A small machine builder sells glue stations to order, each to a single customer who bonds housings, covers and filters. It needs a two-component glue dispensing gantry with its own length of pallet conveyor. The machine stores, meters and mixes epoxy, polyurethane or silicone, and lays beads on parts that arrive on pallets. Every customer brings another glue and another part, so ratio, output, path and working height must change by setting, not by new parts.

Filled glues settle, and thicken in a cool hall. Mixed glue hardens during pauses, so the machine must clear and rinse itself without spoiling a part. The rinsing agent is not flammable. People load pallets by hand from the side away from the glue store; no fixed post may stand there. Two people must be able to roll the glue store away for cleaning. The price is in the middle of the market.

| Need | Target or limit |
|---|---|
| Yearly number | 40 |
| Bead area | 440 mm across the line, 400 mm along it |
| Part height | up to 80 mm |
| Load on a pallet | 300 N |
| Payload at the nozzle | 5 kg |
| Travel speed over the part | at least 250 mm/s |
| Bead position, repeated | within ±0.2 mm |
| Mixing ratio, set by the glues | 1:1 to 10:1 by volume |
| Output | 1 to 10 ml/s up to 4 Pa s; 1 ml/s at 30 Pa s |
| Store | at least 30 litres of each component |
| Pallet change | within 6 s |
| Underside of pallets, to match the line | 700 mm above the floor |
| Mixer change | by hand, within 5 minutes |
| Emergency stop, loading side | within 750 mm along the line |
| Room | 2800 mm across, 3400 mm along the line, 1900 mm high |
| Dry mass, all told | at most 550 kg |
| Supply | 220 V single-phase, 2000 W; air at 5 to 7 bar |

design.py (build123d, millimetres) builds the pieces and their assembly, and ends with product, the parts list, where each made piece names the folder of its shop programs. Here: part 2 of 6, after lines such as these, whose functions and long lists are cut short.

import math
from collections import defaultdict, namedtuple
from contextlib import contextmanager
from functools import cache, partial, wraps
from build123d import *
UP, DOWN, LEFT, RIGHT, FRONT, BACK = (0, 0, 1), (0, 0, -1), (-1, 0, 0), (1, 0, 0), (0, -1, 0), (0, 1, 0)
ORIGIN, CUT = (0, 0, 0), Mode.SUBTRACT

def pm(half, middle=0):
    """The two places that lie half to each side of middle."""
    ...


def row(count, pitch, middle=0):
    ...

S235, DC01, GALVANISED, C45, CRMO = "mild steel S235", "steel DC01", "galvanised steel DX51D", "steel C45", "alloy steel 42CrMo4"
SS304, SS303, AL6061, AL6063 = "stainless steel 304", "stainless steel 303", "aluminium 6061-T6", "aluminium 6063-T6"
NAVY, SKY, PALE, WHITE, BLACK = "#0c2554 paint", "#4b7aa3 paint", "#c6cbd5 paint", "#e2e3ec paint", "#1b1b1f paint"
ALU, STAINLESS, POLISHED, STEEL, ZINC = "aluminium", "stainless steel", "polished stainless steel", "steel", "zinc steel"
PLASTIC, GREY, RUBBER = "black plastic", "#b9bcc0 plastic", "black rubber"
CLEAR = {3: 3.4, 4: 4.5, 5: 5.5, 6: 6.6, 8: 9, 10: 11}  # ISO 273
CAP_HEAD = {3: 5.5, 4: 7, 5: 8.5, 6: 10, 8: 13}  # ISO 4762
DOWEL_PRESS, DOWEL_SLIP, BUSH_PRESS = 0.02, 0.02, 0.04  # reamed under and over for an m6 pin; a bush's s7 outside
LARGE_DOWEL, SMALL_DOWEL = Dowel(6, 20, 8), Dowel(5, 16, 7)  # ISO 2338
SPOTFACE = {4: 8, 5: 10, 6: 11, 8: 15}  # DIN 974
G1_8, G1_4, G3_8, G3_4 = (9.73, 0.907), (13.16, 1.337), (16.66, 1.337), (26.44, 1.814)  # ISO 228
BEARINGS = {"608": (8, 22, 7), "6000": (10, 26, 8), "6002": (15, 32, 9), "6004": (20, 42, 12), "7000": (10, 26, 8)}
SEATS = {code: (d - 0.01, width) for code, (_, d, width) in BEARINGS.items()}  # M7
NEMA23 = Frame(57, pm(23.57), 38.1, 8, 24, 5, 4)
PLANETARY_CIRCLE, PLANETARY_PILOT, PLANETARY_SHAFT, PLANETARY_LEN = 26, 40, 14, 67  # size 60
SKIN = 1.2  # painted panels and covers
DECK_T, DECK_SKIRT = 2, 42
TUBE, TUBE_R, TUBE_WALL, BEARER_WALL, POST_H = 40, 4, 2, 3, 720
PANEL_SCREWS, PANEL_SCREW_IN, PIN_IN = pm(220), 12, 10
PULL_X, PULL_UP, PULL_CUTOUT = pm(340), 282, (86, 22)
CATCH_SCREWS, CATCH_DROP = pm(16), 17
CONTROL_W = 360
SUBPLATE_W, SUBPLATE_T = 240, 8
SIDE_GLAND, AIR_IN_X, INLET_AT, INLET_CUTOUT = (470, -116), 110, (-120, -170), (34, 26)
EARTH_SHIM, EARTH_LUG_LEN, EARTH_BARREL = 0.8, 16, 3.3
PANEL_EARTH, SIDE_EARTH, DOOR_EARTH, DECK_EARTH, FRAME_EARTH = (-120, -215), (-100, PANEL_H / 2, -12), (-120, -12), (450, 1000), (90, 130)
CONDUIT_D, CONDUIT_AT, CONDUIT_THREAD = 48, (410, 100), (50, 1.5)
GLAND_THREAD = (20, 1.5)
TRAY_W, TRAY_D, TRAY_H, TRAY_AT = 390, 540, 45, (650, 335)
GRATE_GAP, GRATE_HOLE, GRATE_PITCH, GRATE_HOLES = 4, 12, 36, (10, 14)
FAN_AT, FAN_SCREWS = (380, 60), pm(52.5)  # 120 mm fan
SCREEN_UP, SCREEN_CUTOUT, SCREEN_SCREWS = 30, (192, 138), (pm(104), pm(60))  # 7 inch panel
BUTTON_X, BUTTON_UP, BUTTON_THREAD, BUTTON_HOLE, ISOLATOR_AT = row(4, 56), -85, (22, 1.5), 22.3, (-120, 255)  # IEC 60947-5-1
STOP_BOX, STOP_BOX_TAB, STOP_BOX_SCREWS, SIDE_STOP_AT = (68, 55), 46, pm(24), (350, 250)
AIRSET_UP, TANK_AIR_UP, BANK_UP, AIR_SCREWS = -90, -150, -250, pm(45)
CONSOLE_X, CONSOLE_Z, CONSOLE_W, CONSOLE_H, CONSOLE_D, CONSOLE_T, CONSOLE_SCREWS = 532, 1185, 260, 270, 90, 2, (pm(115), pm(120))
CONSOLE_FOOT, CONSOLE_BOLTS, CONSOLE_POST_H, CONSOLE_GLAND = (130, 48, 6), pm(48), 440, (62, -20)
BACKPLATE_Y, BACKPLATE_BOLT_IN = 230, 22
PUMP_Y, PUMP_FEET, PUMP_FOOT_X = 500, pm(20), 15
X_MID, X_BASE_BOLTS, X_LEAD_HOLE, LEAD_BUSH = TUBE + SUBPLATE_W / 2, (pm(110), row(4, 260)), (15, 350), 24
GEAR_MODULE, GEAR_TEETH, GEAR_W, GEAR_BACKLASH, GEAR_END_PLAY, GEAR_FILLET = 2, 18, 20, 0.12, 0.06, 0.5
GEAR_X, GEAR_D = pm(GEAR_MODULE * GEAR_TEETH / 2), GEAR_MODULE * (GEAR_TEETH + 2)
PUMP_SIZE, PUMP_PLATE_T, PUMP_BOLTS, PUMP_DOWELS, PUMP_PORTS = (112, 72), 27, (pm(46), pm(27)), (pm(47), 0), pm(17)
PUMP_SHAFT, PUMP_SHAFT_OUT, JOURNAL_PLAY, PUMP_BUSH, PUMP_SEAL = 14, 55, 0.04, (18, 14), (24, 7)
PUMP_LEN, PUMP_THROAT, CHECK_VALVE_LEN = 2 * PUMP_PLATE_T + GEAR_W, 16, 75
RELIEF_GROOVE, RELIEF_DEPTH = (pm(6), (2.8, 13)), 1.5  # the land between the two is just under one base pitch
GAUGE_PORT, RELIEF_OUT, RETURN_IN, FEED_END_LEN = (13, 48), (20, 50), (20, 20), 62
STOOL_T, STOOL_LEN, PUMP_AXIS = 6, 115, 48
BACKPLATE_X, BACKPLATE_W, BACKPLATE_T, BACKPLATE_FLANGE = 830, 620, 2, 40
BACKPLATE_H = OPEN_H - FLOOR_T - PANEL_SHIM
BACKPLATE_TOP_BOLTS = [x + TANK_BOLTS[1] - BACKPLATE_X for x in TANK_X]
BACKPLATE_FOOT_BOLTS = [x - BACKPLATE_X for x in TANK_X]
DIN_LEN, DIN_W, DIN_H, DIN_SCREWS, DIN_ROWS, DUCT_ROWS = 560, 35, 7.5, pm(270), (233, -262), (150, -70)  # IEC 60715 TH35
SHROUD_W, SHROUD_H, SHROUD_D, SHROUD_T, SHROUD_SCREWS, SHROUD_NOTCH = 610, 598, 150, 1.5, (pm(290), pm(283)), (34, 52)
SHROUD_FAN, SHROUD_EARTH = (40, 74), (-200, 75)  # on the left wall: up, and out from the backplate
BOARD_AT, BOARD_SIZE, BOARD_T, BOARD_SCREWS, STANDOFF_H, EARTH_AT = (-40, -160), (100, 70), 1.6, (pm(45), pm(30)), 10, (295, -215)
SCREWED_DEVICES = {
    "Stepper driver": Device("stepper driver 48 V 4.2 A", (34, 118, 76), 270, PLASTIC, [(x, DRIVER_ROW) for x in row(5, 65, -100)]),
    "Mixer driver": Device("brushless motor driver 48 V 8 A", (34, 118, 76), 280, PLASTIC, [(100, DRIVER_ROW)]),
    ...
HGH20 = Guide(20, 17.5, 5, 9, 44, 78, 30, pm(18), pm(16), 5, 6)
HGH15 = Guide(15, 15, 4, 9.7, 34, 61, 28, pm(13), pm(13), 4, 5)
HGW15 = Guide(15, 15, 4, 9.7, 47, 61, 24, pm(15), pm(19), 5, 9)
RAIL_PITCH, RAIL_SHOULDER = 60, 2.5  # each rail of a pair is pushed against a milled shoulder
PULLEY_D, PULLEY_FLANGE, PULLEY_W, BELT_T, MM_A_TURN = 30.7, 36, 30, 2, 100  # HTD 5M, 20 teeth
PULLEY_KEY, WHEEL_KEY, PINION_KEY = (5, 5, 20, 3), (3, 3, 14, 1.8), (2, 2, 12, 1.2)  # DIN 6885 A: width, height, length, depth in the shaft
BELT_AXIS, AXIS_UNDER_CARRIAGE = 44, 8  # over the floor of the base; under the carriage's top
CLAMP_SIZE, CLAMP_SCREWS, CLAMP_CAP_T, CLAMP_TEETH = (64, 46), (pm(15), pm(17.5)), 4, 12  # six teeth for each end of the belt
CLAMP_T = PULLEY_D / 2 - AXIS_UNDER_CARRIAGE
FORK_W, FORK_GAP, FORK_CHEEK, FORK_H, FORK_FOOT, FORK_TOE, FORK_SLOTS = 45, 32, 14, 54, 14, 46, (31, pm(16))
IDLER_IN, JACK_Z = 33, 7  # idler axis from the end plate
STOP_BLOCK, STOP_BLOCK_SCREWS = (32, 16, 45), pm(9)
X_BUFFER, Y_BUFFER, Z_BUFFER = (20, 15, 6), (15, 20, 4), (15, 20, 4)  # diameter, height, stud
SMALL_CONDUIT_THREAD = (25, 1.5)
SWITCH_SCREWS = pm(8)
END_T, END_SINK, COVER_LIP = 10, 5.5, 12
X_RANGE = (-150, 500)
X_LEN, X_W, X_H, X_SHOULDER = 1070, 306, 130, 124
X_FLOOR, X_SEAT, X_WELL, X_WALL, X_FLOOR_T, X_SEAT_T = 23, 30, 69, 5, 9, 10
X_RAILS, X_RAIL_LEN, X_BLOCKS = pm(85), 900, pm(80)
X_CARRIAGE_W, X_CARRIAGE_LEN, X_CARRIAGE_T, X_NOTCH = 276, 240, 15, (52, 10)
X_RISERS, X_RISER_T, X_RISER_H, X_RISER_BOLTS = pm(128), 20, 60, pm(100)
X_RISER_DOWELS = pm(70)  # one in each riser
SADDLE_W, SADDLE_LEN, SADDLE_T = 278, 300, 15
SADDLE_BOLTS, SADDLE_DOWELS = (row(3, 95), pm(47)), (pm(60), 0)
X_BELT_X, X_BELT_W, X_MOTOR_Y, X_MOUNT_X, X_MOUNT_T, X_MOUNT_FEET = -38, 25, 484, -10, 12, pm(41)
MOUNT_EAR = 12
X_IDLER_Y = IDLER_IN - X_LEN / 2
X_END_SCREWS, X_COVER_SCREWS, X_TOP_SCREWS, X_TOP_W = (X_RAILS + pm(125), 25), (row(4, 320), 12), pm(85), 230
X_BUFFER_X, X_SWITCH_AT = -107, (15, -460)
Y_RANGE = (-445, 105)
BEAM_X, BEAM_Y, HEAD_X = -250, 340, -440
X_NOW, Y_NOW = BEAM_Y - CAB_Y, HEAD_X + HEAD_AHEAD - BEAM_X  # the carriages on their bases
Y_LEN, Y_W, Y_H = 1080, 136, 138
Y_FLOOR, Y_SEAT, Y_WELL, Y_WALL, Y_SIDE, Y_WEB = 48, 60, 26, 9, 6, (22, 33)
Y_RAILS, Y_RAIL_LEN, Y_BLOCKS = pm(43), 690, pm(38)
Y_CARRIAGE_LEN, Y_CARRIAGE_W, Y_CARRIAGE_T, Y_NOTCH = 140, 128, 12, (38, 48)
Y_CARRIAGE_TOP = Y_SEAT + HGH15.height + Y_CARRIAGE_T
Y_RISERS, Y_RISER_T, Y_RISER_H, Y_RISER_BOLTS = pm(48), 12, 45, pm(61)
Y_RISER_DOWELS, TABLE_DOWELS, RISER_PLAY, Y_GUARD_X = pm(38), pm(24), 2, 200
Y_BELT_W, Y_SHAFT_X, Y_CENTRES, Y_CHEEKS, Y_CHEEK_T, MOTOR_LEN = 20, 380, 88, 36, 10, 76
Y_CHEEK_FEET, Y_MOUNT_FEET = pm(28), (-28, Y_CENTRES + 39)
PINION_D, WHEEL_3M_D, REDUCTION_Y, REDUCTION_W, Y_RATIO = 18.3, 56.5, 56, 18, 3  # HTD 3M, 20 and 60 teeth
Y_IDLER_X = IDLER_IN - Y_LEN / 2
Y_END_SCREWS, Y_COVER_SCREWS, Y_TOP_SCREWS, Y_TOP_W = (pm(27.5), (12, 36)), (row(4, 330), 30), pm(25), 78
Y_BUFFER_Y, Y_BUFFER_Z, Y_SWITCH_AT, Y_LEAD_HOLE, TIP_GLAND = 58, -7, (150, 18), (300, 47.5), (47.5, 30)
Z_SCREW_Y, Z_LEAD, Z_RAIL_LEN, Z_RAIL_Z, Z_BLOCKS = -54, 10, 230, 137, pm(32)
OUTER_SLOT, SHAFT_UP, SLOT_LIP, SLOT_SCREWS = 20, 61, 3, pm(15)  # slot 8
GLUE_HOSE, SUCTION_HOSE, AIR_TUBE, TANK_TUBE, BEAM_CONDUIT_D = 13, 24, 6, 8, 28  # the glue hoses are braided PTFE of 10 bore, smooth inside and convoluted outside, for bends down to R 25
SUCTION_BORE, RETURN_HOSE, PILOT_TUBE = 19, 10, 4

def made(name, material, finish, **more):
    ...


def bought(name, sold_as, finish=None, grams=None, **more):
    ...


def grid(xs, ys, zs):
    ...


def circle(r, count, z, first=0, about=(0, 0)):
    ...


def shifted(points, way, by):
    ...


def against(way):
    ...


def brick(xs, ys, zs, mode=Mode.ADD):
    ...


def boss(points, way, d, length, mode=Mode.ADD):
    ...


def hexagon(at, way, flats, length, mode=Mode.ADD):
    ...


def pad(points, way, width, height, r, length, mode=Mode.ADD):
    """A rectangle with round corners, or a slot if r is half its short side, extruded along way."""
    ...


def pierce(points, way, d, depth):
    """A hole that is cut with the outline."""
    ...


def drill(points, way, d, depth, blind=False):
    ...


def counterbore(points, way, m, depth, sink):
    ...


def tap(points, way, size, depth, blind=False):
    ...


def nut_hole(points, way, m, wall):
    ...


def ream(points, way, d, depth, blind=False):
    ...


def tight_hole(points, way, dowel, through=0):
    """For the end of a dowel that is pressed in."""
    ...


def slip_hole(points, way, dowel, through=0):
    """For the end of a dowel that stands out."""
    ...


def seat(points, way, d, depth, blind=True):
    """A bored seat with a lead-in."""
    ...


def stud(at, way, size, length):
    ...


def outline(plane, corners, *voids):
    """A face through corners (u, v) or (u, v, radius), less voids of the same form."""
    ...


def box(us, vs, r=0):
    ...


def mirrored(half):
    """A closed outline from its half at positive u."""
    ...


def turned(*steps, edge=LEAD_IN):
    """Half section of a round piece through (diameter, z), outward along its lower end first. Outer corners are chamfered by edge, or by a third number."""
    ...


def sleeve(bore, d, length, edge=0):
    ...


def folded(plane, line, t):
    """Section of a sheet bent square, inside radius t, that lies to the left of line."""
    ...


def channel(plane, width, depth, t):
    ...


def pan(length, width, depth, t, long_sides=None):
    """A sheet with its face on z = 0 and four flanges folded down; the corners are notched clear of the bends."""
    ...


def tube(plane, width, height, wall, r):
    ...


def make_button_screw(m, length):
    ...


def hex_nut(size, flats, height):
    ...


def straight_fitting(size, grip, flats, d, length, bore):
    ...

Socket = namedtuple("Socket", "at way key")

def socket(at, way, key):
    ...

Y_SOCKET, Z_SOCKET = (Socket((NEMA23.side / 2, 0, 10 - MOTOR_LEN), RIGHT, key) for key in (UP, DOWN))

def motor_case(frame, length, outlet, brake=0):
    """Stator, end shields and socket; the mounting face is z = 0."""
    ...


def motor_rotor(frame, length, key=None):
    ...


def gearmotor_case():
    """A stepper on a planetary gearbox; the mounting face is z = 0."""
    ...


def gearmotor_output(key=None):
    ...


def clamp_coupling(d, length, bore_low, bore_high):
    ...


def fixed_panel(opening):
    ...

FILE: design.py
@made("Control panel", DC01, PALE)
def make_control_panel():
    with BuildPart() as p:
        fixed_panel(CONTROL_W)
        pierce(grid(AIR_SCREWS, (AIRSET_UP, TANK_AIR_UP, BANK_UP), 0) + [(*PANEL_EARTH, 0)], DOWN, CLEAR[4], SKIN)
        pierce((*ISOLATOR_AT, 0), DOWN, BUTTON_HOLE, SKIN)
        pierce((AIR_IN_X, AIRSET_UP, 0), DOWN, GLAND_THREAD[0], SKIN)
        pad((*INLET_AT, 0), DOWN, *INLET_CUTOUT, 2, SKIN, CUT)
    return p.part


@made("Console foot", S235, SKY)
def make_console_foot():
    length, width, t = CONSOLE_FOOT
    with BuildPart() as p:
        pad(ORIGIN, UP, length, width, 5, t)
        pierce(grid((0, *CONSOLE_BOLTS), 0, 0), UP, 7, t)
    return p.part


@made("Console post", S235, SKY)
def make_console_post():
    with BuildPart() as p:
        extrude(tube(Plane.XY, TUBE, TUBE, TUBE_WALL, TUBE_R), CONSOLE_POST_H)
    return p.part


@bought("Post cap", "ribbed insert for square tube 40 x 2", PLASTIC, 9, material="LDPE")
def make_post_cap():
    bore = TUBE - 2 * TUBE_WALL + 0.06
    with BuildPart() as p:
        pad(ORIGIN, UP, TUBE - 1, TUBE - 1, TUBE_R, 4)
        extrude(tube(Plane.XY, bore, bore, 1.5, TUBE_R - TUBE_WALL), 14, dir=DOWN)
    return p.part


@made("Console back", S235, SKY)
def make_console_back():
    with BuildPart() as p:
        pad(ORIGIN, DOWN, CONSOLE_W, CONSOLE_H, 3, CONSOLE_T)
        pierce((*CONSOLE_GLAND, 0), DOWN, GLAND_THREAD[0] + 0.5, CONSOLE_T)
        nut_hole(grid(*CONSOLE_SCREWS, 0), DOWN, 5, CONSOLE_T)
    return p.part


@made("Console case", DC01, PALE)
def make_console_case():
    with BuildPart() as p:
        pan(CONSOLE_W, CONSOLE_H, CONSOLE_D, SKIN)
        pad((0, SCREEN_UP, 0), DOWN, *SCREEN_CUTOUT, 2, SKIN, CUT)
        pierce(shifted(grid(*SCREEN_SCREWS, 0), BACK, SCREEN_UP), DOWN, CLEAR[4], SKIN)
        pierce(grid(BUTTON_X, BUTTON_UP, 0), DOWN, BUTTON_HOLE, SKIN)
        pierce(grid(*CONSOLE_SCREWS, 0), DOWN, 6, SKIN)
    return p.part


def make_pillar(length):
    with BuildPart() as p:
        stud(ORIGIN, DOWN, 5, 10)
        hexagon(ORIGIN, UP, 10, length)
        tap((0, 0, length), DOWN, 5, 12, blind=True)
    return p.part


def snap_in_cup(cutout, depth, wall):
    width, height = (v - 0.2 for v in cutout)
    pad(ORIGIN, UP, cutout[0] + 8, cutout[1] + 4, 4, 2)
    pad(ORIGIN, DOWN, width, height, 2, depth)
    extrude(outline(Plane.YZ, mirrored([(height / 2, -6), (height / 2 + 0.6, -SKIN - 0.05)])), cutout[0] / 6, both=True)
    pad((0, 0, 2), DOWN, width - 2 * wall, height - 2 * wall, 2, depth + 0.5, CUT)


@bought("Flush pull", "snap-in flush pull 94 x 26 with finger lip", PLASTIC, 16, material="ABS")
def make_flush_pull():
    width, height = PULL_CUTOUT
    with BuildPart() as p:
        snap_in_cup(PULL_CUTOUT, 22, 1.5)
        brick(pm(width / 2), (height / 2 - 5.5, height / 2), (0, 2))
    return p.part


@bought("Mains inlet", "snap-in appliance inlet IEC 60320 C20, 250 V 16 A, with shrouded terminals", PLASTIC, 22, material="PA6")
def make_mains_inlet():  # its mouth is 29 x 21, for a C19 connector
    with BuildPart() as p:
        snap_in_cup(INLET_CUTOUT, 22, 2.4)
        for x, y in ((-6.5, -4), (6.5, -4), (0, 4)):
            brick(pm(2.5, x), pm(1, y), (-21, -4))
    return p.part


@bought("Earth stud", "ISO7380 M4x12")
def make_earth_stud():
    return make_button_screw(4, 12)


@bought("Earth lock washer", "serrated lock washer DIN 6798 A 4.3", ZINC, 0.2)
def make_earth_lock_washer():
    return sleeve(4.3, 8, EARTH_SHIM)


@bought("Earth lug", "ring cable lug DIN 46234 4-2.5", "copper", 0.8, material="copper")
def make_earth_lug():
    with BuildPart() as p:
        boss(ORIGIN, UP, 8, EARTH_SHIM)
        brick(pm(2), (0, EARTH_LUG_LEN), (0, EARTH_SHIM))
        boss((0, EARTH_LUG_LEN, EARTH_BARREL - EARTH_SHIM), FRONT, 4.5, 7)
        pierce((0, EARTH_LUG_LEN, EARTH_BARREL - EARTH_SHIM), FRONT, 3.1, 7)
        pierce(ORIGIN, UP, 4.3, EARTH_SHIM)
    return p.part


@bought("Earth nut", "ISO4032 M4")
def make_earth_nut():
    return hex_nut(4, 7, 3.2)


def lintel_block(gap):
    """Screwed under the lintel, it reaches to within gap of a lift-off panel."""
    with BuildPart() as p:
        brick(pm(22), pm(7), (-3, 0))
        brick(pm(10), pm(7), (-CATCH_DROP, 0))
        brick(pm(10), (PIN_IN + SKIN + gap - TUBE, 0), (-CATCH_DROP, -9))
        pierce(grid(CATCH_SCREWS, 0, 0), DOWN, CLEAR[4], 3)
    return p.part


@bought("Magnetic catch", "magnet catch 20 N", PLASTIC, 15)
def make_magnetic_catch():
    return lintel_block(0)


@bought("Door switch", "inductive safety switch, two channels, 24 V 20 mA, with keyed plug", "#e0c020 plastic", 30)
def make_door_switch():
    return lintel_block(2)


@bought("Grommet", "rubber grommet 20 x 14", RUBBER, 3, material="rubber")
def make_grommet():
    d = GLAND_THREAD[0]
    with BuildPart() as p:
        revolve(turned((15, -4), (d + 2, -4), (d + 2, -2, 0), (d, -2), (d, 0), (d + 6, 0, 0), (d + 6, 2), (15, 2)), Axis.Z)
    return p.part


@bought("Cable bush", "rubber cable bush 24 x 18", RUBBER, 4, material="rubber")
def make_cable_bush():
    d, top = LEAD_BUSH + 0.3, SUBPLATE_T + DECK_T
    with BuildPart() as p:
        revolve(turned((18, -2), (30, -2), (30, 0, 0), (d, 0), (d, top), (18, top)), Axis.Z)
    return p.part


@made("Drip pan", SS304, STAINLESS)
def make_drip_pan():  # its corners stay open: a throw-away liner, not drawn, holds the drips
    with BuildPart() as p:
        pan(TRAY_W, TRAY_D, TRAY_H, SKIN)
    return p.part


@made("Drip grate", SS304, STAINLESS)
def make_drip_grate():
    with BuildPart() as p:
        pan(TRAY_W - 2 * GRATE_GAP, TRAY_D - 2 * GRATE_GAP, TRAY_H + 3, SKIN)
        pierce(grid(*(row(n, GRATE_PITCH) for n in GRATE_HOLES), 0), DOWN, GRATE_HOLE, SKIN)
    return p.part


@bought("Cabinet fan", "axial fan 120 x 38 with finger guard, 24 V 4 W", PLASTIC, 260)
def make_cabinet_fan():
    with BuildPart() as p:
        pad(ORIGIN, DOWN, 120, 120, 6, 38)
        pierce(ORIGIN, DOWN, 114, 38)
        boss((0, 0, -4), DOWN, 45, 34)
        for y in row(9, 12):
            brick(pm(58), pm(1, y), (-38, -36))
        tap(grid(FAN_SCREWS, FAN_SCREWS, 0), DOWN, 4, 10)
    return p.part


@bought("Touch screen", "touch panel 7 inch, 24 V 8 W", PLASTIC, 650)
def make_touch_screen():
    with BuildPart() as p:
        pad(ORIGIN, UP, 222, 156, 6, 10)
        pad((0, 0, 10), DOWN, 155, 88, 1, 1, CUT)
        pad(ORIGIN, DOWN, SCREEN_CUTOUT[0] - 1, SCREEN_CUTOUT[1] - 1, 3, 28)
        tap(grid(*SCREEN_SCREWS, 0), UP, 4, 8)
    return p.part


def panel_button(*head):
    with BuildPart() as p:
        revolve(turned((0, 0), *head, (0, head[-1][1]), edge=1), Axis.Z)
        stud(ORIGIN, DOWN, BUTTON_THREAD, 14)
    return p.part


@bought("Emergency stop", "mushroom emergency stop head 22 mm", "#c8201a plastic", 40)
def make_emergency_stop():
    return panel_button((30, 0, 0), (30, 16), (40, 16), (40, 30, 5))


def flat_button():
    return panel_button((29, 0, 0), (29, 10), (22, 10), (22, 13))


@bought("Push button", "push button head 22 mm", "#1d8a3a plastic", 20)
def make_push_button():
    return flat_button()


@bought("Reset button", "push button head 22 mm, blue", "#1f4fb0 plastic", 20)
def make_reset_button():
    return flat_button()


@bought("Stop box", "one-hole control box with two positive-opening contacts, 24 V", "#e0c020 plastic", 150)
def make_stop_box():
    side, depth = STOP_BOX
    with BuildPart() as p:
        pad(ORIGIN, UP, side, side, 6, depth)
        pad((0, 4 - STOP_BOX_TAB, 0), UP, 50, 28, 4, 6)
        pierce(grid(SLOT_SCREWS, -STOP_BOX_TAB, 0), UP, CLEAR[6], 6)
        tap(grid(STOP_BOX_SCREWS, 0, 0), UP, 4, 10)
        tap((0, 0, depth), DOWN, BUTTON_THREAD, 17)
    return p.part


@bought("Main switch", "rotary isolator head 22 mm, 250 V 20 A", "#c8201a plastic", 40)
def make_main_switch():
    return panel_button((48, 0, 0), (48, 8), (28, 8), (28, 28))


@bought("Contact block", "two-pole contact block with ring nut and shrouded terminals, 250 V 20 A", PLASTIC, 45)
def make_contact_block():
    with BuildPart() as p:
        boss(ORIGIN, DOWN, 30, 16)
        brick(pm(15), pm(20), (-50, -16))
        tap(ORIGIN, DOWN, BUTTON_THREAD, 15)
    return p.part


@bought("Air regulator", "filter regulator G1/4 with gauge and pressure switch, 10 bar", GREY, 450)
def make_air_regulator():
    with BuildPart() as p:
        brick(pm(54), pm(12), (0, 9))
        pad((0, 0, 9), UP, 50, 44, 4, 48)
        boss((0, 22, 33), BACK, 34, 45)
        boss((0, -22, 33), FRONT, 38, 85)
        boss((0, 0, 57), UP, 40, 16)
        tap(grid(AIR_SCREWS, 0, 0), UP, 4, 9)
        tap((-25, 0, 33), RIGHT, G1_4, 10)
    return p.part


@bought("Air plug", "coupling plug DN 7.2, G1/4", "brass", 20)
def make_air_plug():
    return straight_fitting(G1_4, 8, 17, 12, 26, 7)


@bought("Tank regulator", "relieving regulator 0 to 1 bar, with gauge and two outlets for 8 mm tube", GREY, 260)
def make_tank_regulator():
    with BuildPart() as p:
        brick(pm(54), pm(12), (0, 9))
        pad((0, 0, 9), UP, 42, 40, 4, 36)
        boss((0, 0, 45), UP, 30, 34)
        boss((0, 20, 27), BACK, 34, 16)
        tap(grid(AIR_SCREWS, 0, 0), UP, 4, 9)
    return p.part


@bought("Solenoid bank", "manifold with three 5/2 solenoid valves, 24 V 3 W each, with keyed plug", PLASTIC, 520)
def make_solenoid_bank():
    with BuildPart() as p:
        brick(pm(52), pm(22), (0, 20))
        for x in row(3, 22):
            brick(pm(9, x), (-28, 52), (20, 47))
        tap(grid(AIR_SCREWS, 0, 0), UP, 4, 10)
    return p.part


@bought("Cable gland", "cable gland M20 with multi-hole insert and strain relief", PLASTIC, 12)
def make_cable_gland():
    return straight_fitting(GLAND_THREAD, 9, 24, 22, 20, 15)


@bought("Cable gland nut", "lock nut M20 x 1.5", PLASTIC, 3)
def make_cable_gland_nut():
    return hex_nut(GLAND_THREAD, 26, 6)


@bought("Conduit gland", "conduit gland M50", PLASTIC, 60)
def make_conduit_gland():
    return straight_fitting(CONDUIT_THREAD, 14, 60, 58, 30, 42)


@bought("Gland nut", "lock nut M50 x 1.5", PLASTIC, 15)
def make_gland_nut():
    return hex_nut(CONDUIT_THREAD, 60, 8)


# ---------------------------------------------------------------- metering pumps

@made("Pump stool", S235, SKY)
def make_pump_stool():
    top, drive_axis = PUMP_SIZE[1] / 2, (GEAR_X[0], 0)
    with BuildPart() as p:
        extrude(folded(Plane.YZ, [(top, 0), (-PUMP_AXIS, 0), (-PUMP_AXIS, -STOOL_LEN), (top, -STOOL_LEN)], STOOL_T), PUMP_SIZE[0] / 2, both=True)
        pierce((*drive_axis, 0), DOWN, PUMP_SEAL[0] - 4, STOOL_T)  # keeps the shaft seal in
        pierce(circle(PLANETARY_CIRCLE, 4, 0, 45, drive_axis), DOWN, 9, STOOL_T)  # for the driver
        pierce((*drive_axis, -STOOL_LEN), UP, PLANETARY_PILOT + 0.3, STOOL_T)
        pierce(grid(PUMP_FOOT_X, -PUMP_AXIS, [f - STOOL_LEN / 2 for f in PUMP_FEET]), BACK, 7, STOOL_T)
        drill(circle(PLANETARY_CIRCLE, 4, -STOOL_LEN, 45, drive_axis), UP, CLEAR[5], STOOL_T)
        tap(grid(*PUMP_BOLTS, 0), DOWN, 6, STOOL_T)
    return p.part


def pump_plate(thickness):
    pad(ORIGIN, UP, *PUMP_SIZE, 8, thickness)
    drill(grid(*PUMP_BOLTS, 0), UP, CLEAR[6], thickness)


def relief_grooves(z):
    """They open the pocket between the meshing teeth to the outlet while it shrinks, and to the inlet while it grows."""
    return [outline(Plane.XY.offset(z), box(RELIEF_GROOVE[0], [side * y for y in RELIEF_GROOVE[1]], 3)) for side in (-1, 1)]


@made("Pump front plate", CRMO, STEEL)
def make_pump_front_plate():
    with BuildPart() as p:
        pump_plate(PUMP_PLATE_T)
        for groove in relief_grooves(PUMP_PLATE_T):
            extrude(groove, RELIEF_DEPTH, dir=DOWN, mode=CUT)
        ream(grid(*PUMP_DOWELS, PUMP_PLATE_T), DOWN, 6 - DOWEL_PRESS, PUMP_PLATE_T)
        drill((GEAR_X[0], 0, PUMP_PLATE_T), DOWN, PUMP_SHAFT + 1, PUMP_PLATE_T)
        seat(grid(GEAR_X, 0, PUMP_PLATE_T), DOWN, *PUMP_BUSH)
        seat((GEAR_X[0], 0, 0), UP, *PUMP_SEAL)
        inlet = Vector(0, PUMP_PORTS[1], PUMP_PLATE_T)
        drain = Vector(circle(PUMP_SHAFT / 2, 1, PUMP_SEAL[1] + 2.5, 45, (GEAR_X[0], 0))[0]) - inlet
        drill(tuple(inlet - 3 * drain.normalized()), tuple(drain.normalized()), 3, drain.length + 4.5)  # the room behind the seal drains to the inlet
    return p.part


@made("Pump gear plate", CRMO, STEEL)
def make_pump_gear_plate():
    with BuildPart() as p:
        pump_plate(GEAR_W)
        ream(grid(*PUMP_DOWELS, 0), UP, 6 + DOWEL_SLIP, GEAR_W)
        drill(grid(GEAR_X, 0, 0), UP, GEAR_D + 0.1, GEAR_W)
        pad(ORIGIN, UP, PUMP_THROAT, 2 * PUMP_PORTS[1] + PUMP_THROAT, PUMP_THROAT / 2, GEAR_W, CUT)
    return p.part


@made("Pump port plate", CRMO, STEEL)
def make_pump_port_plate():
    with BuildPart() as p:
        pump_plate(PUMP_PLATE_T)
        for groove in relief_grooves(0):
            extrude(groove, RELIEF_DEPTH, dir=UP, mode=CUT)
        ream(grid(*PUMP_DOWELS, 0), UP, 6 + DOWEL_SLIP, PUMP_PLATE_T)
        seat(grid(GEAR_X, 0, 0), UP, *PUMP_BUSH)
        drill(grid(0, PUMP_PORTS, 0), UP, 12, PUMP_PLATE_T)
        tap(grid(0, PUMP_PORTS, PUMP_PLATE_T), DOWN, G3_8, 12, blind=True)
    return p.part


def spur_gear():
    """Involute teeth of 20 degrees, one of them on +x."""
    pressure = math.radians(20)
    pitch_r = GEAR_MODULE * GEAR_TEETH / 2
    base, root, tip = pitch_r * math.cos(pressure), pitch_r - 1.25 * GEAR_MODULE, GEAR_D / 2
    half = (math.pi * GEAR_MODULE / 2 - GEAR_BACKLASH) / (2 * pitch_r) + math.tan(pressure) - pressure
    rolls = [math.sqrt((tip / base) ** 2 - 1) * k / 4 for k in range(5)]
    flank = [(base * math.hypot(1, t), half - t + math.atan(t)) for t in rolls]
    step = 2 * math.pi / GEAR_TEETH

    def at(r, angle):
        return (r * math.cos(angle), r * math.sin(angle))
    with BuildSketch() as teeth:
        with BuildLine():
            for a in (k * step for k in range(GEAR_TEETH)):
                for side in (-1, 1):
                    Line(at(root, a + side * half), at(base, a + side * half))
                    Spline(*[at(r, a + side * w) for r, w in flank])
                ThreePointArc(at(tip, a - flank[-1][1]), at(tip, a), at(tip, a + flank[-1][1]))
                ThreePointArc(at(root, a + half), at(root, a + step / 2), at(root, a + step - half))
        make_face()
    return teeth.sketch


def pump_gear(front):
    """A gear cut on its shaft, which stands out by front on the drive side."""
    d, width, rear = PUMP_SHAFT - JOURNAL_PLAY, GEAR_W - GEAR_END_PLAY, GEAR_W + PUMP_BUSH[1] - 1
    with BuildPart() as p:
        revolve(turned((0, -front), (d, -front), (d, 0), (GEAR_D, 0, 0), (GEAR_D, width, 0), (d, width), (d, rear), (0, rear)), Axis.Z)
        pierce(ORIGIN, UP, GEAR_D + 1, width)
        extrude(spur_gear(), width, dir=UP)
        fillet([e for e in p.edges().filter_by(GeomType.CIRCLE).filter_by_position(Axis.Z, -1, width + 1) if e.radius < PUMP_SHAFT], GEAR_FILLET)
    return p.part


@made("Drive gear", CRMO, STEEL)
def make_drive_gear():
    return pump_gear(PUMP_PLATE_T + PUMP_SHAFT_OUT)


@made("Idle gear", CRMO, STEEL)
def make_idle_gear():
    return pump_gear(PUMP_BUSH[1] - 1)


@bought("Pump bush", "plain bush 14 x 18 x 14, carbon-filled PEEK, bore H7 once pressed in", PLASTIC, 2, material="PEEK")
def make_pump_bush():  # its bore closes to size as it is pressed in
    return sleeve(PUMP_SHAFT + BUSH_PRESS, PUMP_BUSH[0] + BUSH_PRESS, PUMP_BUSH[1], 0.3)


def lip_seal(bore, seat_d, width):
    """Its open side, which faces the pressure, is z = 0."""
    d, wall = seat_d + 0.2, (seat_d - bore) / 3
    with BuildPart() as p:
        revolve(turned((bore, 0), (bore + wall, 0), (bore + wall, width / 2), (d - wall, width / 2), (d - wall, 0), (d, 0), (d, width), (bore + 0.6, width), (bore, width / 3), edge=0), Axis.Z)
    return p.part


@bought("Pump seal", "pressure shaft seal 14 x 24 x 7, 10 bar, FKM with a PTFE-faced lip", RUBBER, 4, material="rubber FKM")
def make_pump_seal():
    return lip_seal(PUMP_SHAFT - 0.3, *PUMP_SEAL)


@bought("Pump coupling", "jaw coupling 40 x 66 with clamp hubs, 17 N m, bores 14 and 14", ALU, 170)
def make_pump_coupling():
    return clamp_coupling(40, 66, PUMP_SHAFT, PUMP_SHAFT - JOURNAL_PLAY)


PUMP_MOTOR = "stepper motor NEMA 23 x 76, 48 V 3 A, with planetary gearbox 10:1, size 60"


@bought("Pump motor", PUMP_MOTOR, BLACK, 1750)
def make_pump_motor():
    return gearmotor_case()


@bought("Pump motor output", PUMP_MOTOR, STEEL, 320)
def make_pump_motor_output():
    return gearmotor_output()


@bought("Check valve", "check valve G3/8 with ports G1/8 and G1/4, and crimped swivel end for hose DN 10, 100 bar", STAINLESS, 190)
def make_check_valve():
    x, z = GAUGE_PORT
    with BuildPart() as p:
        add(straight_fitting(G3_8, 10, 24, 17, CHECK_VALVE_LEN, 10))
        pad((0, 0, z - 12), UP, 2 * x, 22, 3, 24)
        pierce(ORIGIN, UP, 10, CHECK_VALVE_LEN)
        tap((-x, 0, z), RIGHT, G1_8, 10)
        tap((x, 0, z), LEFT, G1_4, 10)
    return p.part


PRESSURE_SOCKET = Socket((0, 0, 42), UP, RIGHT)


@bought("Pressure switch", "pressure switch G1/8, opens at 22 bar, 24 V 10 mA", STAINLESS, 80)
def make_pressure_switch():
    with BuildPart() as p:
        stud(ORIGIN, DOWN, G1_8, 7)
        hexagon(ORIGIN, UP, 22, 14)
        boss(ORIGIN, UP, 20, PRESSURE_SOCKET.at[2])
        socket(*PRESSURE_SOCKET)
    return p.part


@bought("Relief valve", "relief valve G1/4, set to 25 bar, with bleed screw and crimped swivel end for hose DN 6", STAINLESS, 170)
def make_relief_valve():
    reach, z = RELIEF_OUT
    with BuildPart() as p:
        stud(ORIGIN, DOWN, G1_4, 7)
        hexagon(ORIGIN, UP, 22, 14)
        boss(ORIGIN, UP, 20, z + 22)
        hexagon((0, 0, z + 22), UP, 10, 8)
        boss((0, 0, z), RIGHT, 14, reach)
        pierce((0, 0, z + 3), DOWN, 7, z + 10)
        pierce((0, 0, z), RIGHT, 5, reach)
    return p.part


def feed_hose_end(size, grip, flats, bore):
    """A swivel fitting whose ferrule is crimped on the hose of 19 bore."""
    stud(ORIGIN, DOWN, size, grip)
    hexagon(ORIGIN, UP, flats, 10)
    boss(ORIGIN, UP, 21, FEED_END_LEN)
    boss((0, 0, FEED_END_LEN), DOWN, SUCTION_HOSE + 4, 32)
    pierce((0, 0, FEED_END_LEN), DOWN, SUCTION_HOSE, 28)
    boss((0, 0, FEED_END_LEN), DOWN, SUCTION_BORE, 28)
    pierce((0, 0, -grip), UP, bore, FEED_END_LEN + grip)


@bought("Pump nipple", "swivel hose end G3/8 x 19 with crimp ferrule, and crimped branch for hose DN 6", STAINLESS, 130)
def make_pump_nipple():
    reach, z = RETURN_IN
    with BuildPart() as p:
        boss((0, 0, z), BACK, 14, reach)
        feed_hose_end(G3_8, 10, 22, 11)
        pierce((0, 0, z), BACK, 5, reach)
    return p.part


# ---------------------------------------------------------------- electrics

def device_screws(device, z):
    return [(x, y + dy, z) for x, y in device.places for dy in pm(device.size[1] / 2 - 5)]


def backplate_nuts():
    return [s for device in SCREWED_DEVICES.values() for s in device_screws(device, 0)] + grid(DIN_SCREWS, DIN_ROWS + DUCT_ROWS, 0)


@made("Backplate", GALVANISED, ZINC)
def make_backplate():
    with BuildPart() as p:
        extrude(channel(Plane.YZ, BACKPLATE_H, BACKPLATE_FLANGE, BACKPLATE_T), BACKPLATE_W / 2, both=True)
        pierce(grid(BACKPLATE_TOP_BOLTS, BACKPLATE_H / 2, -BACKPLATE_BOLT_IN), FRONT, 7.5, BACKPLATE_T)
        pierce(grid(BACKPLATE_FOOT_BOLTS, -BACKPLATE_H / 2, -BACKPLATE_BOLT_IN), BACK, 7.5, BACKPLATE_T)
        nut_hole(backplate_nuts(), DOWN, 4, BACKPLATE_T)
        nut_hole(grid(*SHROUD_SCREWS, 0), DOWN, 5, BACKPLATE_T)
        pierce((*EARTH_AT, 0), DOWN, CLEAR[4], BACKPLATE_T)
        drill([(BOARD_AT[0] + x, BOARD_AT[1] + y, 0) for x, y, _ in grid(*BOARD_SCREWS, 0)], DOWN, 4.2, BACKPLATE_T)
    return p.part


@made("Switchgear cover", "aluminium 5052-H32", ALU)
def make_switchgear_cover():
    """Screwed over the backplate, it shuts the live gear off from fingers and from the wet side."""
    def on_wall(up, out, side=-1):
        return (side * SHROUD_W / 2, up, out - SHROUD_D - SHROUD_T)
    with BuildPart() as p:
        pan(SHROUD_W, SHROUD_H, SHROUD_D, SHROUD_T)
        pierce(grid(*SHROUD_SCREWS, 0), DOWN, 6, SHROUD_T)
        pad([on_wall(y, 0) for y in DUCT_ROWS], RIGHT, SHROUD_NOTCH[0], 2 * SHROUD_NOTCH[1], 5, SHROUD_T, CUT)
        for side in (-1, 1):
            pad([on_wall(y, SHROUD_FAN[1], side) for y in row(11, 8, SHROUD_FAN[0])], (-side, 0, 0), 4, 90, 2, SHROUD_T, CUT)
        pierce([on_wall(SHROUD_FAN[0] + y, SHROUD_FAN[1] + z) for y in FAN_SCREWS for z in FAN_SCREWS] + [on_wall(*SHROUD_EARTH)], RIGHT, CLEAR[4], SHROUD_T)
    return p.part


def make_screwed_device(width, height, depth):
    with BuildPart() as p:
        brick(pm(width / 2), pm(height / 2), (0, 3))
        pad(ORIGIN, UP, width, height - 22, 2, depth - 10)
        for y in pm(height / 5):
            brick(pm(min(width / 2 - 10, 60)), pm(height / 8, y), (depth - 10, depth))  # plug-in terminals
        pierce(grid(0, pm(height / 2 - 5), 0), UP, CLEAR[4], 3)
    return p.part


def make_rail_device(width, height, depth):
    with BuildPart() as p:
        half, lip = height / 2, DIN_W / 2
        extrude(outline(Plane.YZ, mirrored([(lip, DIN_H), (lip, DIN_H - 1.05), (lip - 0.5, DIN_H - 1.05), (lip, 4), (half, 4), (half, depth - 16), (half / 2, depth - 16), (half / 2, depth)])), width / 2, both=True)
    return p.part

@bought("DIN rail", "top-hat rail TH35 x 7.5 x 560", ZINC, 190)
def make_din_rail():
    with BuildPart() as p:
        extrude(outline(Plane.YZ, mirrored([(13.5, 0), (13.5, DIN_H - 1), (DIN_W / 2, DIN_H - 1), (DIN_W / 2, DIN_H), (12.5, DIN_H), (12.5, 1)])), DIN_LEN / 2, both=True)
        pierce(grid(DIN_SCREWS, 0, 0), UP, CLEAR[4], 1)
    return p.part


@bought("Wiring duct", "wiring duct 30 x 50 x 560", GREY, 150)
def make_wiring_duct():
    with BuildPart() as p:
        extrude(outline(Plane.YZ, mirrored([(15, 0), (15, 50), (13.5, 50), (13.5, 2)])), DIN_LEN / 2, both=True)
        with Locations(grid(row(22, 25), 0, 32)):
            Box(10, 30, 40, mode=CUT)
        pierce(grid(DIN_SCREWS, 0, 0), UP, CLEAR[4], 2)
    return p.part


@bought("Standoff", "STANDOFF M3x10")
def make_standoff():
    return sleeve(3, 4.2, STANDOFF_H)


@made("Output board", "FR4", "green")
def make_output_board():
    with BuildPart() as p:
        brick(*(pm(v / 2) for v in BOARD_SIZE), (0, BOARD_T))
        pierce(grid(*BOARD_SCREWS, 0), UP, 3.2, BOARD_T)
    return p.part


# ---------------------------------------------------------------- guides and belt drives

def rail_section(guide, play=0):
    w, h = guide.rail_w / 2 + play, guide.rail_h
    return mirrored([(w, 0), (w, 0.35 * h + play), (w - 2, 0.35 * h + 2 + play), (w - 2, 0.8 * h - 2 - play), (w, 0.8 * h - play), (w, h + play)])


def rail_holes(length, middle=0):
    return row((length - 20) // RAIL_PITCH + 1, RAIL_PITCH, middle)


def guide_rail(guide, length):
    with BuildPart() as p:
        extrude(outline(Plane.YZ, rail_section(guide)), length / 2, both=True)
        pierce(grid(rail_holes(length), 0, 0), UP, CLEAR[guide.rail_screw], guide.seat)
        pierce(grid(rail_holes(length), 0, guide.seat), UP, CAP_HEAD[guide.rail_screw] + 0.8, guide.rail_h)
    return p.part


def guide_block(guide):
    with BuildPart() as p:
        brick(pm(guide.block_len / 2 - 10), pm(guide.block_w / 2), (4.5, guide.height))
        brick(pm(guide.block_len / 2), pm(guide.rail_w / 2 + 9), (4.5, guide.height - 1))
        extrude(outline(Plane.YZ, rail_section(guide, 0.02)), guide.block_len, both=True, mode=CUT)
        tap(grid(guide.along, guide.across, guide.height), DOWN, guide.block_screw, guide.thread)
    return p.part


def block_screws(guide, along, across):
    return [a + s for a in along for s in guide.along], [a + s for a in across for s in guide.across]


@bought("X rail", "profile rail HGR20 x 900", STEEL, 1990)
def make_x_rail():
    return guide_rail(HGH20, X_RAIL_LEN)


@bought("Y rail", "profile rail HGR15 x 690", STEEL, 1000)
def make_y_rail():
    return guide_rail(HGH15, Y_RAIL_LEN)


@bought("Z rail", "profile rail HGR15 x 230", STEEL, 330)
def make_z_rail():
    return guide_rail(HGW15, Z_RAIL_LEN)


@bought("X block", "linear ball guide block HGH20CA with wipers", STEEL, 300)
def make_x_block():
    return guide_block(HGH20)


@bought("Y block", "linear ball guide block HGH15CA with wipers", STEEL, 180)
def make_y_block():
    return guide_block(HGH15)


@bought("Z block", "linear ball guide block HGW15CC with wipers", STEEL, 170)
def make_z_block():
    return guide_block(HGW15)


def key_top(bore, key):
    return bore / 2 + key[1] - key[3]


def timing_pulley(d, teeth, width, bore, key, screw):
    groove = 0.6 * math.pi * d / teeth
    with BuildPart() as p:
        with BuildSketch():
            Circle(d / 2)
            with PolarLocations(d / 2 - 0.2 * groove, teeth, 180 / teeth):
                Circle(groove / 2, mode=CUT)
        extrude(amount=width / 2 - 1, both=True)
        boss(grid(0, 0, (-width / 2, width / 2 - 1)), UP, d + PULLEY_FLANGE - PULLEY_D, 1)
        pierce((0, 0, -width / 2), UP, bore, width)
        brick((0, key_top(bore, key) + 0.2), pm(key[0] / 2), pm(width / 2), CUT)
        tap((d / 2, 0, 0), LEFT, screw, d / 2 - key_top(bore, key) + 0.1)
    return p.part


@bought("Drive pulley", "timing pulley HTD 5M, 20 teeth, bore 14 with keyway", ALU, 45)
def make_drive_pulley():
    return timing_pulley(PULLEY_D, 20, PULLEY_W, PLANETARY_SHAFT, PULLEY_KEY, 4)


@bought("Motor pulley", "timing pulley HTD 3M, 20 teeth, bore 8 with keyway", ALU, 10)
def make_motor_pulley():
    return timing_pulley(PINION_D, 20, REDUCTION_W, NEMA23.shaft, PINION_KEY, 3)


@bought("Reduction pulley", "timing pulley HTD 3M, 60 teeth, bore 10 with keyway", ALU, 115)
def make_reduction_pulley():
    return timing_pulley(WHEEL_3M_D, 20 * Y_RATIO, REDUCTION_W, 10, WHEEL_KEY, 4)


def loop(r0, r1, centres):
    """The face inside a taut line round two wheels, at x = 0 and x = centres."""
    lean = math.asin((r0 - r1) / centres)
    a, b = ((x + r * math.sin(lean), r * math.cos(lean)) for x, r in ((0, r0), (centres, r1)))
    with BuildSketch(Plane.XZ) as sketch:
        with BuildLine():
            Line(a, b)
            ThreePointArc(b, (centres + r1, 0), (b[0], -b[1]))
            Line((b[0], -b[1]), (a[0], -a[1]))
            ThreePointArc((a[0], -a[1]), (-r0, 0), a)
        make_face()
    return sketch.sketch


def timing_belt(d0, d1, centres, width, back):  # the teeth lie in the pulleys' grooves
    with BuildPart() as p:
        extrude(loop(d0 / 2 + back, d1 / 2 + back, centres), width / 2, both=True)
        extrude(loop(d0 / 2, d1 / 2, centres), width / 2, both=True, mode=CUT)
    return p.part


@bought("X belt", "timing belt HTD 5M x 25, steel cords", RUBBER, 210, material="rubber")
def make_x_belt():
    return timing_belt(PULLEY_D, PULLEY_D, X_MOTOR_Y - X_IDLER_Y, X_BELT_W, BELT_T)


@bought("Y belt", "timing belt HTD 5M x 20, steel cords", RUBBER, 155, material="rubber")
def make_y_belt():
    return timing_belt(PULLEY_D, PULLEY_D, Y_SHAFT_X - Y_IDLER_X, Y_BELT_W, BELT_T)


@bought("Reduction belt", "timing belt HTD 300-3M-15", RUBBER, 12, material="rubber")
def make_reduction_belt():
    return timing_belt(WHEEL_3M_D, PINION_D, Y_CENTRES, 15, 1.2)


@bought("Belt clamp", "toothed clamp plate HTD 5M, 12 teeth", ALU, 52)
def make_belt_clamp():
    with BuildPart() as p:
        pad(ORIGIN, UP, *CLAMP_SIZE, 2, CLAMP_T)
        pierce(grid(row(CLAMP_TEETH, 5), -13, CLAMP_T - 0.6), BACK, 3, 26)
        pierce(grid(*CLAMP_SCREWS, 0), UP, CLEAR[4], CLAMP_T)
    return p.part


@made("Clamp cap", SS304, STAINLESS)
def make_clamp_cap():
    with BuildPart() as p:
        pad(ORIGIN, UP, CLAMP_SIZE[0], CLAMP_SIZE[1] + 2, 3, CLAMP_CAP_T)
        pierce(grid(*CLAMP_SCREWS, 0), UP, CLEAR[4], CLAMP_CAP_T)
    return p.part


@made("Idler fork", AL6061, ALU)
def make_idler_fork():
    with BuildPart() as p:
        brick((-FORK_CHEEK, FORK_TOE), pm(FORK_W / 2), (0, FORK_FOOT))
        brick(pm(FORK_CHEEK), pm(FORK_W / 2), (FORK_FOOT, FORK_H))
        brick(pm(FORK_CHEEK), pm(FORK_GAP / 2), (FORK_FOOT, FORK_H), CUT)
        pad(grid(*FORK_SLOTS, 0), UP, 18, 6, 3, FORK_FOOT, CUT)
        ream((0, -FORK_W / 2, BELT_AXIS), BACK, 8 - DOWEL_PRESS, FORK_W)
        tap((-FORK_CHEEK, 0, JACK_Z), RIGHT, 5, 18, blind=True)
    return p.part


@made("Idler pulley", AL6061, ALU)
def make_idler_pulley():
    half, (seat_d, width) = PULLEY_W / 2, SEATS["608"]
    with BuildPart() as p:
        revolve(turned((18, -half), (PULLEY_FLANGE, -half), (PULLEY_FLANGE, 2 - half, 0), (PULLEY_D, 2 - half), (PULLEY_D, half - 2), (PULLEY_FLANGE, half - 2, 0),
                       (PULLEY_FLANGE, half), (seat_d, half), (seat_d, -width), (18, -width, 0)), Axis.Z)
    return p.part


@made("Idler spacer", SS303, STAINLESS)
def make_idler_spacer():
    return sleeve(8.2, 11.5, FORK_GAP / 2 - BEARINGS["608"][2] - 0.1, 0.3)


@made("Stop block", AL6061, ALU)
def make_stop_block():
    length, width, height = STOP_BLOCK
    with BuildPart() as p:
        brick(pm(length / 2), pm(width / 2), (0, height))
        drill(grid(STOP_BLOCK_SCREWS, 0, height), DOWN, CLEAR[6], height)
    return p.part


@bought("Home switch", "photoelectric switch, convergent, 10 to 40 mm, 24 V 15 mA, with keyed plug", PLASTIC, 4)
def make_home_switch():
    with BuildPart() as p:
        pad(ORIGIN, UP, 24, 12, 1, 6)
        boss((0, 0, 6), UP, 6, 1)
        pierce(grid(SWITCH_SCREWS, 0, 0), UP, CLEAR[3], 6)
    return p.part


X_MOTOR = "stepper motor NEMA 23 x 76, 1.9 N m, 48 V 3 A, with planetary gearbox 5:1, size 60, 7 arcmin, 1500 N radial"
Y_MOTOR = "stepper motor NEMA 23 x 76, 1.9 N m, 48 V 3 A"
Z_MOTOR = "stepper motor NEMA 23 x 76, 1.9 N m, 48 V 3 A, with power-off brake 2 N m, 24 V 5 W"


@bought("X motor", X_MOTOR, BLACK, 1750)
def make_x_motor():
    return gearmotor_case()


@bought("X rotor", X_MOTOR, STEEL, 320)
def make_x_rotor():
    return gearmotor_output(PULLEY_KEY)


@bought("Y motor", Y_MOTOR, BLACK, 780)
def make_y_motor():
    return motor_case(NEMA23, MOTOR_LEN, Y_SOCKET)


@bought("Y rotor", Y_MOTOR, STEEL, 300)
def make_y_rotor():
    return motor_rotor(NEMA23, MOTOR_LEN, PINION_KEY)


@bought("Z motor", Z_MOTOR, BLACK, 1150)
def make_z_motor():
    return motor_case(NEMA23, MOTOR_LEN, Z_SOCKET, brake=40)


@bought("Z rotor", Z_MOTOR, STEEL, 300)
def make_z_rotor():
    return motor_rotor(NEMA23, MOTOR_LEN)


# ---------------------------------------------------------------- X module

def stop_places(now, travel, carriage, buffer):
    reach = (carriage + STOP_BLOCK[0]) / 2 + buffer[1]
    return (now + travel[0] - reach, now + travel[1] + reach)


def x_stops():
    return stop_places(X_NOW, X_RANGE, X_CARRIAGE_LEN, X_BUFFER)


def y_stop():
    """At the other end the tip plate is the stop."""
    return stop_places(Y_NOW, Y_RANGE, Y_CARRIAGE_LEN, Y_BUFFER)[1]


def rail_seat(edge, seat_z, well, floor_z):
    """Corners from a rail's inner edge, over its shoulder and down into the well."""
    return [(edge, seat_z), (edge, seat_z + RAIL_SHOULDER), (well, seat_z + RAIL_SHOULDER, 1), (well, floor_z, 1)]


X_RAIL_EDGE, Y_RAIL_EDGE = X_RAILS[1] - HGH20.rail_w / 2, Y_RAILS[1] - HGH15.rail_w / 2


def x_base_section():
    under_floor, under_seat = (X_WALL, X_FLOOR - X_FLOOR_T), (X_WALL, X_SEAT - X_SEAT_T)
    cells = [((35, 68), under_floor), ((76, 96), under_seat), ((101, X_W / 2 - 8), under_seat)]
    voids = [box(pm(30), under_floor, 1), *(box([side * u for u in us], vs, 1) for us, vs in cells for side in (-1, 1))]
    return outline(Plane.XZ, mirrored([(X_W / 2, 0, 1), (X_W / 2, X_SEAT, 1), *rail_seat(X_RAIL_EDGE, X_SEAT, X_WELL, X_FLOOR)]), *voids)


@made("X base", AL6063, ALU)
def make_x_base():
    with BuildPart() as p:
        extrude(x_base_section(), X_LEN / 2, both=True)
        drill(grid(*X_BASE_BOLTS, X_SEAT), DOWN, SPOTFACE[8], X_SEAT_T)
        drill(grid(*X_BASE_BOLTS, 0), UP, CLEAR[8], X_WALL)
        drill((*X_LEAD_HOLE, X_FLOOR), DOWN, 20, X_FLOOR)
        tap(grid(X_RAILS, rail_holes(X_RAIL_LEN, X_NOW + sum(X_RANGE) / 2), X_SEAT), DOWN, 5, X_SEAT_T)
        tap(grid(X_BUFFER_X, [y + s for y in x_stops() for s in STOP_BLOCK_SCREWS], X_SEAT), DOWN, 6, X_SEAT_T)
        tap(grid([X_BELT_X + x for x in FORK_SLOTS[1]], X_IDLER_Y + FORK_SLOTS[0], X_FLOOR), DOWN, 5, X_FLOOR_T)
        tap(grid(X_MOUNT_X - X_MOUNT_T / 2, [X_MOTOR_Y + y for y in X_MOUNT_FEET], X_FLOOR), DOWN, 6, X_FLOOR_T)
        tap(grid([X_SWITCH_AT[0] + x for x in SWITCH_SCREWS], X_SWITCH_AT[1], X_FLOOR), DOWN, 3, X_FLOOR_T)
        for side in (-1, 1):
            tap(grid(side * X_W / 2, *X_COVER_SCREWS), (-side, 0, 0), 4, 8)
            tap(grid(X_END_SCREWS[0], side * X_LEN / 2, X_END_SCREWS[1]), (0, -side, 0), 5, 14, blind=True)
    return p.part


def x_end_plate(jack):
    """Its inner face is y = 0."""
    half = X_W / 2 + 2
    with BuildPart() as p:
        extrude(outline(Plane.XZ, mirrored([(half, 0, 1), (half, X_SHOULDER, 3), (X_TOP_W / 2, X_H)])), END_T, dir=FRONT)
        counterbore(grid(X_END_SCREWS[0], -END_T, X_END_SCREWS[1]) + [(X_BELT_X, -END_T, X_FLOOR + JACK_Z)] * jack, BACK, 5, END_T, END_SINK)
        tap(grid(X_TOP_SCREWS, -END_T / 2, X_H), DOWN, 4, 9, blind=True)
    return p.part


@made("X front plate", AL6061, NAVY)
def make_x_front_plate():
    return x_end_plate(jack=True)


@made("X rear plate", AL6061, NAVY)
def make_x_rear_plate():
    return x_end_plate(jack=False)


def side_cover(length, height, screws):
    """Its inner face is y = 0, and its lip looks along +y."""
    with BuildPart() as p:
        extrude(folded(Plane.YZ, [(COVER_LIP - SKIN, height), (-SKIN, height), (-SKIN, 1)], SKIN), length / 2 - 0.5, both=True)
        pierce(grid(screws[0], 0, screws[1]), FRONT, CLEAR[4], SKIN)
    return p.part


def top_cover(length, width, screws, lips_end):
    extrude(channel(Plane.YZ.offset(lips_end), width, COVER_LIP, SKIN), lips_end + length / 2 - 1, dir=LEFT)
    pad(ORIGIN, DOWN, length + 2 * END_T, width - 8, 1, SKIN)
    pierce(grid(pm((length + END_T) / 2), screws, 0), DOWN, CLEAR[4], SKIN)


@made("X side cover", DC01, NAVY)
def make_x_side_cover():
    return side_cover(X_LEN, X_SHOULDER, X_COVER_SCREWS)


@made("X top cover", DC01, NAVY)
def make_x_top_cover():
    with BuildPart() as p:
        top_cover(X_LEN, X_TOP_W, X_TOP_SCREWS, X_LEN / 2 - 1)
    return p.part


def eared(span, feet, top):
    """Outline of an upright plate about the belt's axis, with an ear for a screw at each foot."""
    ear = MOUNT_EAR - BELT_AXIS
    return [(feet[0] - 8, -BELT_AXIS), (feet[1] + 8, -BELT_AXIS), (feet[1] + 8, ear), (span[1], ear, 3.5), (span[1], top, 4), (span[0], top, 4), (span[0], ear, 3.5), (feet[0] - 8, ear)]


@made("X motor mount", AL6061, ALU)
def make_x_motor_mount():
    with BuildPart() as p:
        extrude(outline(Plane.XY, eared(pm(32), X_MOUNT_FEET, 32)), X_MOUNT_T)
        drill(ORIGIN, UP, 20, X_MOUNT_T)
        seat(ORIGIN, UP, PLANETARY_PILOT + 0.05, 3.5)
        counterbore(circle(PLANETARY_CIRCLE, 4, X_MOUNT_T, 45), DOWN, 5, X_MOUNT_T, 5.2)
        drill(grid(X_MOUNT_FEET, -BELT_AXIS, X_MOUNT_T / 2), BACK, CLEAR[6], MOUNT_EAR)
    return p.part


def x_riser_dowels(z):
    return [(x, y, z) for x, y in zip(X_RISERS, X_RISER_DOWELS)]


@made("X carriage", AL6061, ALU)
def make_x_carriage():
    with BuildPart() as p:
        pad(ORIGIN, DOWN, X_CARRIAGE_W, X_CARRIAGE_LEN, 3, X_CARRIAGE_T)
        pad((X_BELT_X, -X_CARRIAGE_LEN / 2, 0), DOWN, X_NOTCH[0], 2 * X_NOTCH[1], 4, X_CARRIAGE_T, CUT)  # clears the idler while the buffer gives
        drill(grid(*block_screws(HGH20, X_BLOCKS, X_RAILS)[::-1], 0), DOWN, CLEAR[5], X_CARRIAGE_T)
        tap(grid(X_RISERS, X_RISER_BOLTS, 0), DOWN, 8, X_CARRIAGE_T)
        slip_hole(x_riser_dowels(0), DOWN, LARGE_DOWEL, X_CARRIAGE_T)
        tap(shifted(grid(*CLAMP_SCREWS[::-1], 0), RIGHT, X_BELT_X), DOWN, 4, X_CARRIAGE_T)
        for way in (FRONT, BACK):
            tap((X_BUFFER_X, -way[1] * X_CARRIAGE_LEN / 2, -X_CARRIAGE_T / 2), way, X_BUFFER[2], 14, blind=True)
    return p.part


@made("X riser", AL6061, ALU)
def make_x_riser():
    with BuildPart() as p:
        brick(pm(X_RISER_T / 2), pm(SADDLE_LEN / 2), pm(X_RISER_H / 2))
        drill(grid(0, X_RISER_BOLTS, X_RISER_H / 2), DOWN, CLEAR[8], X_RISER_H)
        for z, way in zip(pm(X_RISER_H / 2), (UP, DOWN)):
            tight_hole((0, X_RISER_DOWELS[1], z), way, LARGE_DOWEL)
    return p.part


@made("Saddle", AL6061, ALU)
def make_saddle():
    with BuildPart() as p:
        pad(ORIGIN, UP, SADDLE_W, SADDLE_LEN, 3, SADDLE_T)
        drill(grid(X_RISERS, X_RISER_BOLTS, 0), UP, CLEAR[8], SADDLE_T)
        counterbore(grid(*SADDLE_BOLTS, 0), UP, 6, SADDLE_T, 6.5)
        tight_hole(grid(*SADDLE_DOWELS, 0), UP, LARGE_DOWEL, SADDLE_T)
        slip_hole(x_riser_dowels(0), UP, LARGE_DOWEL, SADDLE_T)
    return p.part


# ---------------------------------------------------------------- Y beam

def y_beam_section():
    voids = [box(pm(Y_WEB[0]), (Y_WALL, Y_FLOOR - Y_WALL), 1), *(box((side * Y_WEB[1], side * (Y_W / 2 - Y_SIDE)), (Y_WALL, Y_SEAT - Y_WALL), 1) for side in (-1, 1))]
    return outline(Plane.YZ, mirrored([(Y_W / 2, 0, 1), (Y_W / 2, Y_SEAT, 1), *rail_seat(Y_RAIL_EDGE, Y_SEAT, Y_WELL, Y_FLOOR)]), *voids)


@made("Y beam", AL6063, ALU)
def make_y_beam():
    cheek = Y_CHEEKS + Y_CHEEK_T / 2
    with BuildPart() as p:
        extrude(y_beam_section(), Y_LEN / 2, both=True)
        tap(shifted(grid(*SADDLE_BOLTS, 0), RIGHT, X_MID - BEAM_X), UP, 6, Y_WALL)
        slip_hole(shifted(grid(*SADDLE_DOWELS, 0), RIGHT, X_MID - BEAM_X), UP, LARGE_DOWEL, Y_WALL)
        tap(grid(rail_holes(Y_RAIL_LEN, Y_NOW + sum(Y_RANGE) / 2), Y_RAILS, Y_SEAT), DOWN, 4, Y_WALL)
        tap(grid([y_stop() + s for s in STOP_BLOCK_SCREWS], Y_BUFFER_Y, Y_SEAT), DOWN, 6, Y_WALL)
        tap(shifted(grid(Y_CHEEK_FEET, -cheek, Y_SEAT) + grid(Y_MOUNT_FEET, cheek, Y_SEAT), RIGHT, Y_SHAFT_X), DOWN, 5, Y_WALL)
        tap(grid(Y_IDLER_X + FORK_SLOTS[0], FORK_SLOTS[1], Y_FLOOR), DOWN, 5, Y_WALL)
        tap(grid([Y_SWITCH_AT[0] + x for x in SWITCH_SCREWS], Y_SWITCH_AT[1], Y_FLOOR), DOWN, 3, Y_WALL)
        drill((*Y_LEAD_HOLE, Y_SEAT), DOWN, 22, Y_WALL)
        for side in (-1, 1):
            tap(grid(Y_COVER_SCREWS[0], side * Y_W / 2, Y_COVER_SCREWS[1]), (0, -side, 0), 4, Y_SIDE)
            tap(grid(side * Y_LEN / 2, *Y_END_SCREWS), (-side, 0, 0), 5, 14, blind=True)
    return p.part


def y_end_plate():
    """Its inner face is x = 0."""
    extrude(outline(Plane.YZ, box(pm(Y_W / 2 + 2), (0, Y_H), 2)), END_T, dir=LEFT)
    counterbore(grid(-END_T, *Y_END_SCREWS), RIGHT, 5, END_T, END_SINK)
    tap(grid(-END_T / 2, Y_TOP_SCREWS, Y_H), DOWN, 4, 9, blind=True)


@made("Y tip plate", AL6061, NAVY)
def make_y_tip_plate():
    with BuildPart() as p:
        y_end_plate()
        counterbore((-END_T, 0, Y_FLOOR + JACK_Z), RIGHT, 5, END_T, END_SINK)
        tap((-END_T, *TIP_GLAND), RIGHT, SMALL_CONDUIT_THREAD, END_T)
        pad(grid(0, Y_RISERS, Y_H), LEFT, Y_RISER_T + 2 * RISER_PLAY, 2 * (Y_H - Y_CARRIAGE_TOP + RISER_PLAY), 4, END_T, CUT)  # the risers pass here
    return p.part


@made("Y root plate", AL6061, ALU)
def make_y_root_plate():
    with BuildPart() as p:
        y_end_plate()
    return p.part


@made("Y side cover", DC01, NAVY)
def make_y_side_cover():
    return side_cover(Y_LEN, Y_H, Y_COVER_SCREWS)


@made("Y top cover", DC01, NAVY)
def make_y_top_cover():
    with BuildPart() as p:
        top_cover(Y_LEN, Y_TOP_W, Y_TOP_SCREWS, Y_GUARD_X - 3)
        extrude(outline(Plane.XY, box((Y_GUARD_X, Y_LEN / 2 - 1), pm(Y_W / 2 - 2), 3)), SKIN, dir=DOWN)  # shuts both slots over the reduction drive
    return p.part


def countershaft_seat(feet):
    d, width = SEATS["6000"]
    drill(ORIGIN, UP, 20, Y_CHEEK_T)
    seat(ORIGIN, UP, d, width)
    drill(grid(feet, -BELT_AXIS + Y_SEAT - Y_FLOOR, Y_CHEEK_T / 2), BACK, CLEAR[5], MOUNT_EAR)


def on_seat(corners):
    """The same outline for a plate that stands on the beam's rail seat."""
    return [(u, v + (Y_SEAT - Y_FLOOR) * (v < 0), *r) for u, v, *r in corners]


@made("Y bearing cheek", AL6061, ALU)
def make_y_bearing_cheek():
    with BuildPart() as p:
        extrude(outline(Plane.XY, on_seat(eared(pm(20), Y_CHEEK_FEET, 20))), Y_CHEEK_T)
        countershaft_seat(Y_CHEEK_FEET)
    return p.part


@made("Y motor mount", AL6061, ALU)
def make_y_motor_mount():
    feet = against(Y_MOUNT_FEET)[::-1]
    with BuildPart() as p:
        extrude(outline(Plane.XY, on_seat(eared((-Y_CENTRES - 31, 20), feet, 31))), Y_CHEEK_T)
        countershaft_seat(feet)
        seat((-Y_CENTRES, 0, 0), UP, NEMA23.pilot + 1.4, Y_CHEEK_T, blind=False)  # the motor shifts on its screws to tension the belt
        tap(shifted(grid(NEMA23.holes, NEMA23.holes, 0), LEFT, Y_CENTRES), UP, 4, Y_CHEEK_T)
    return p.part
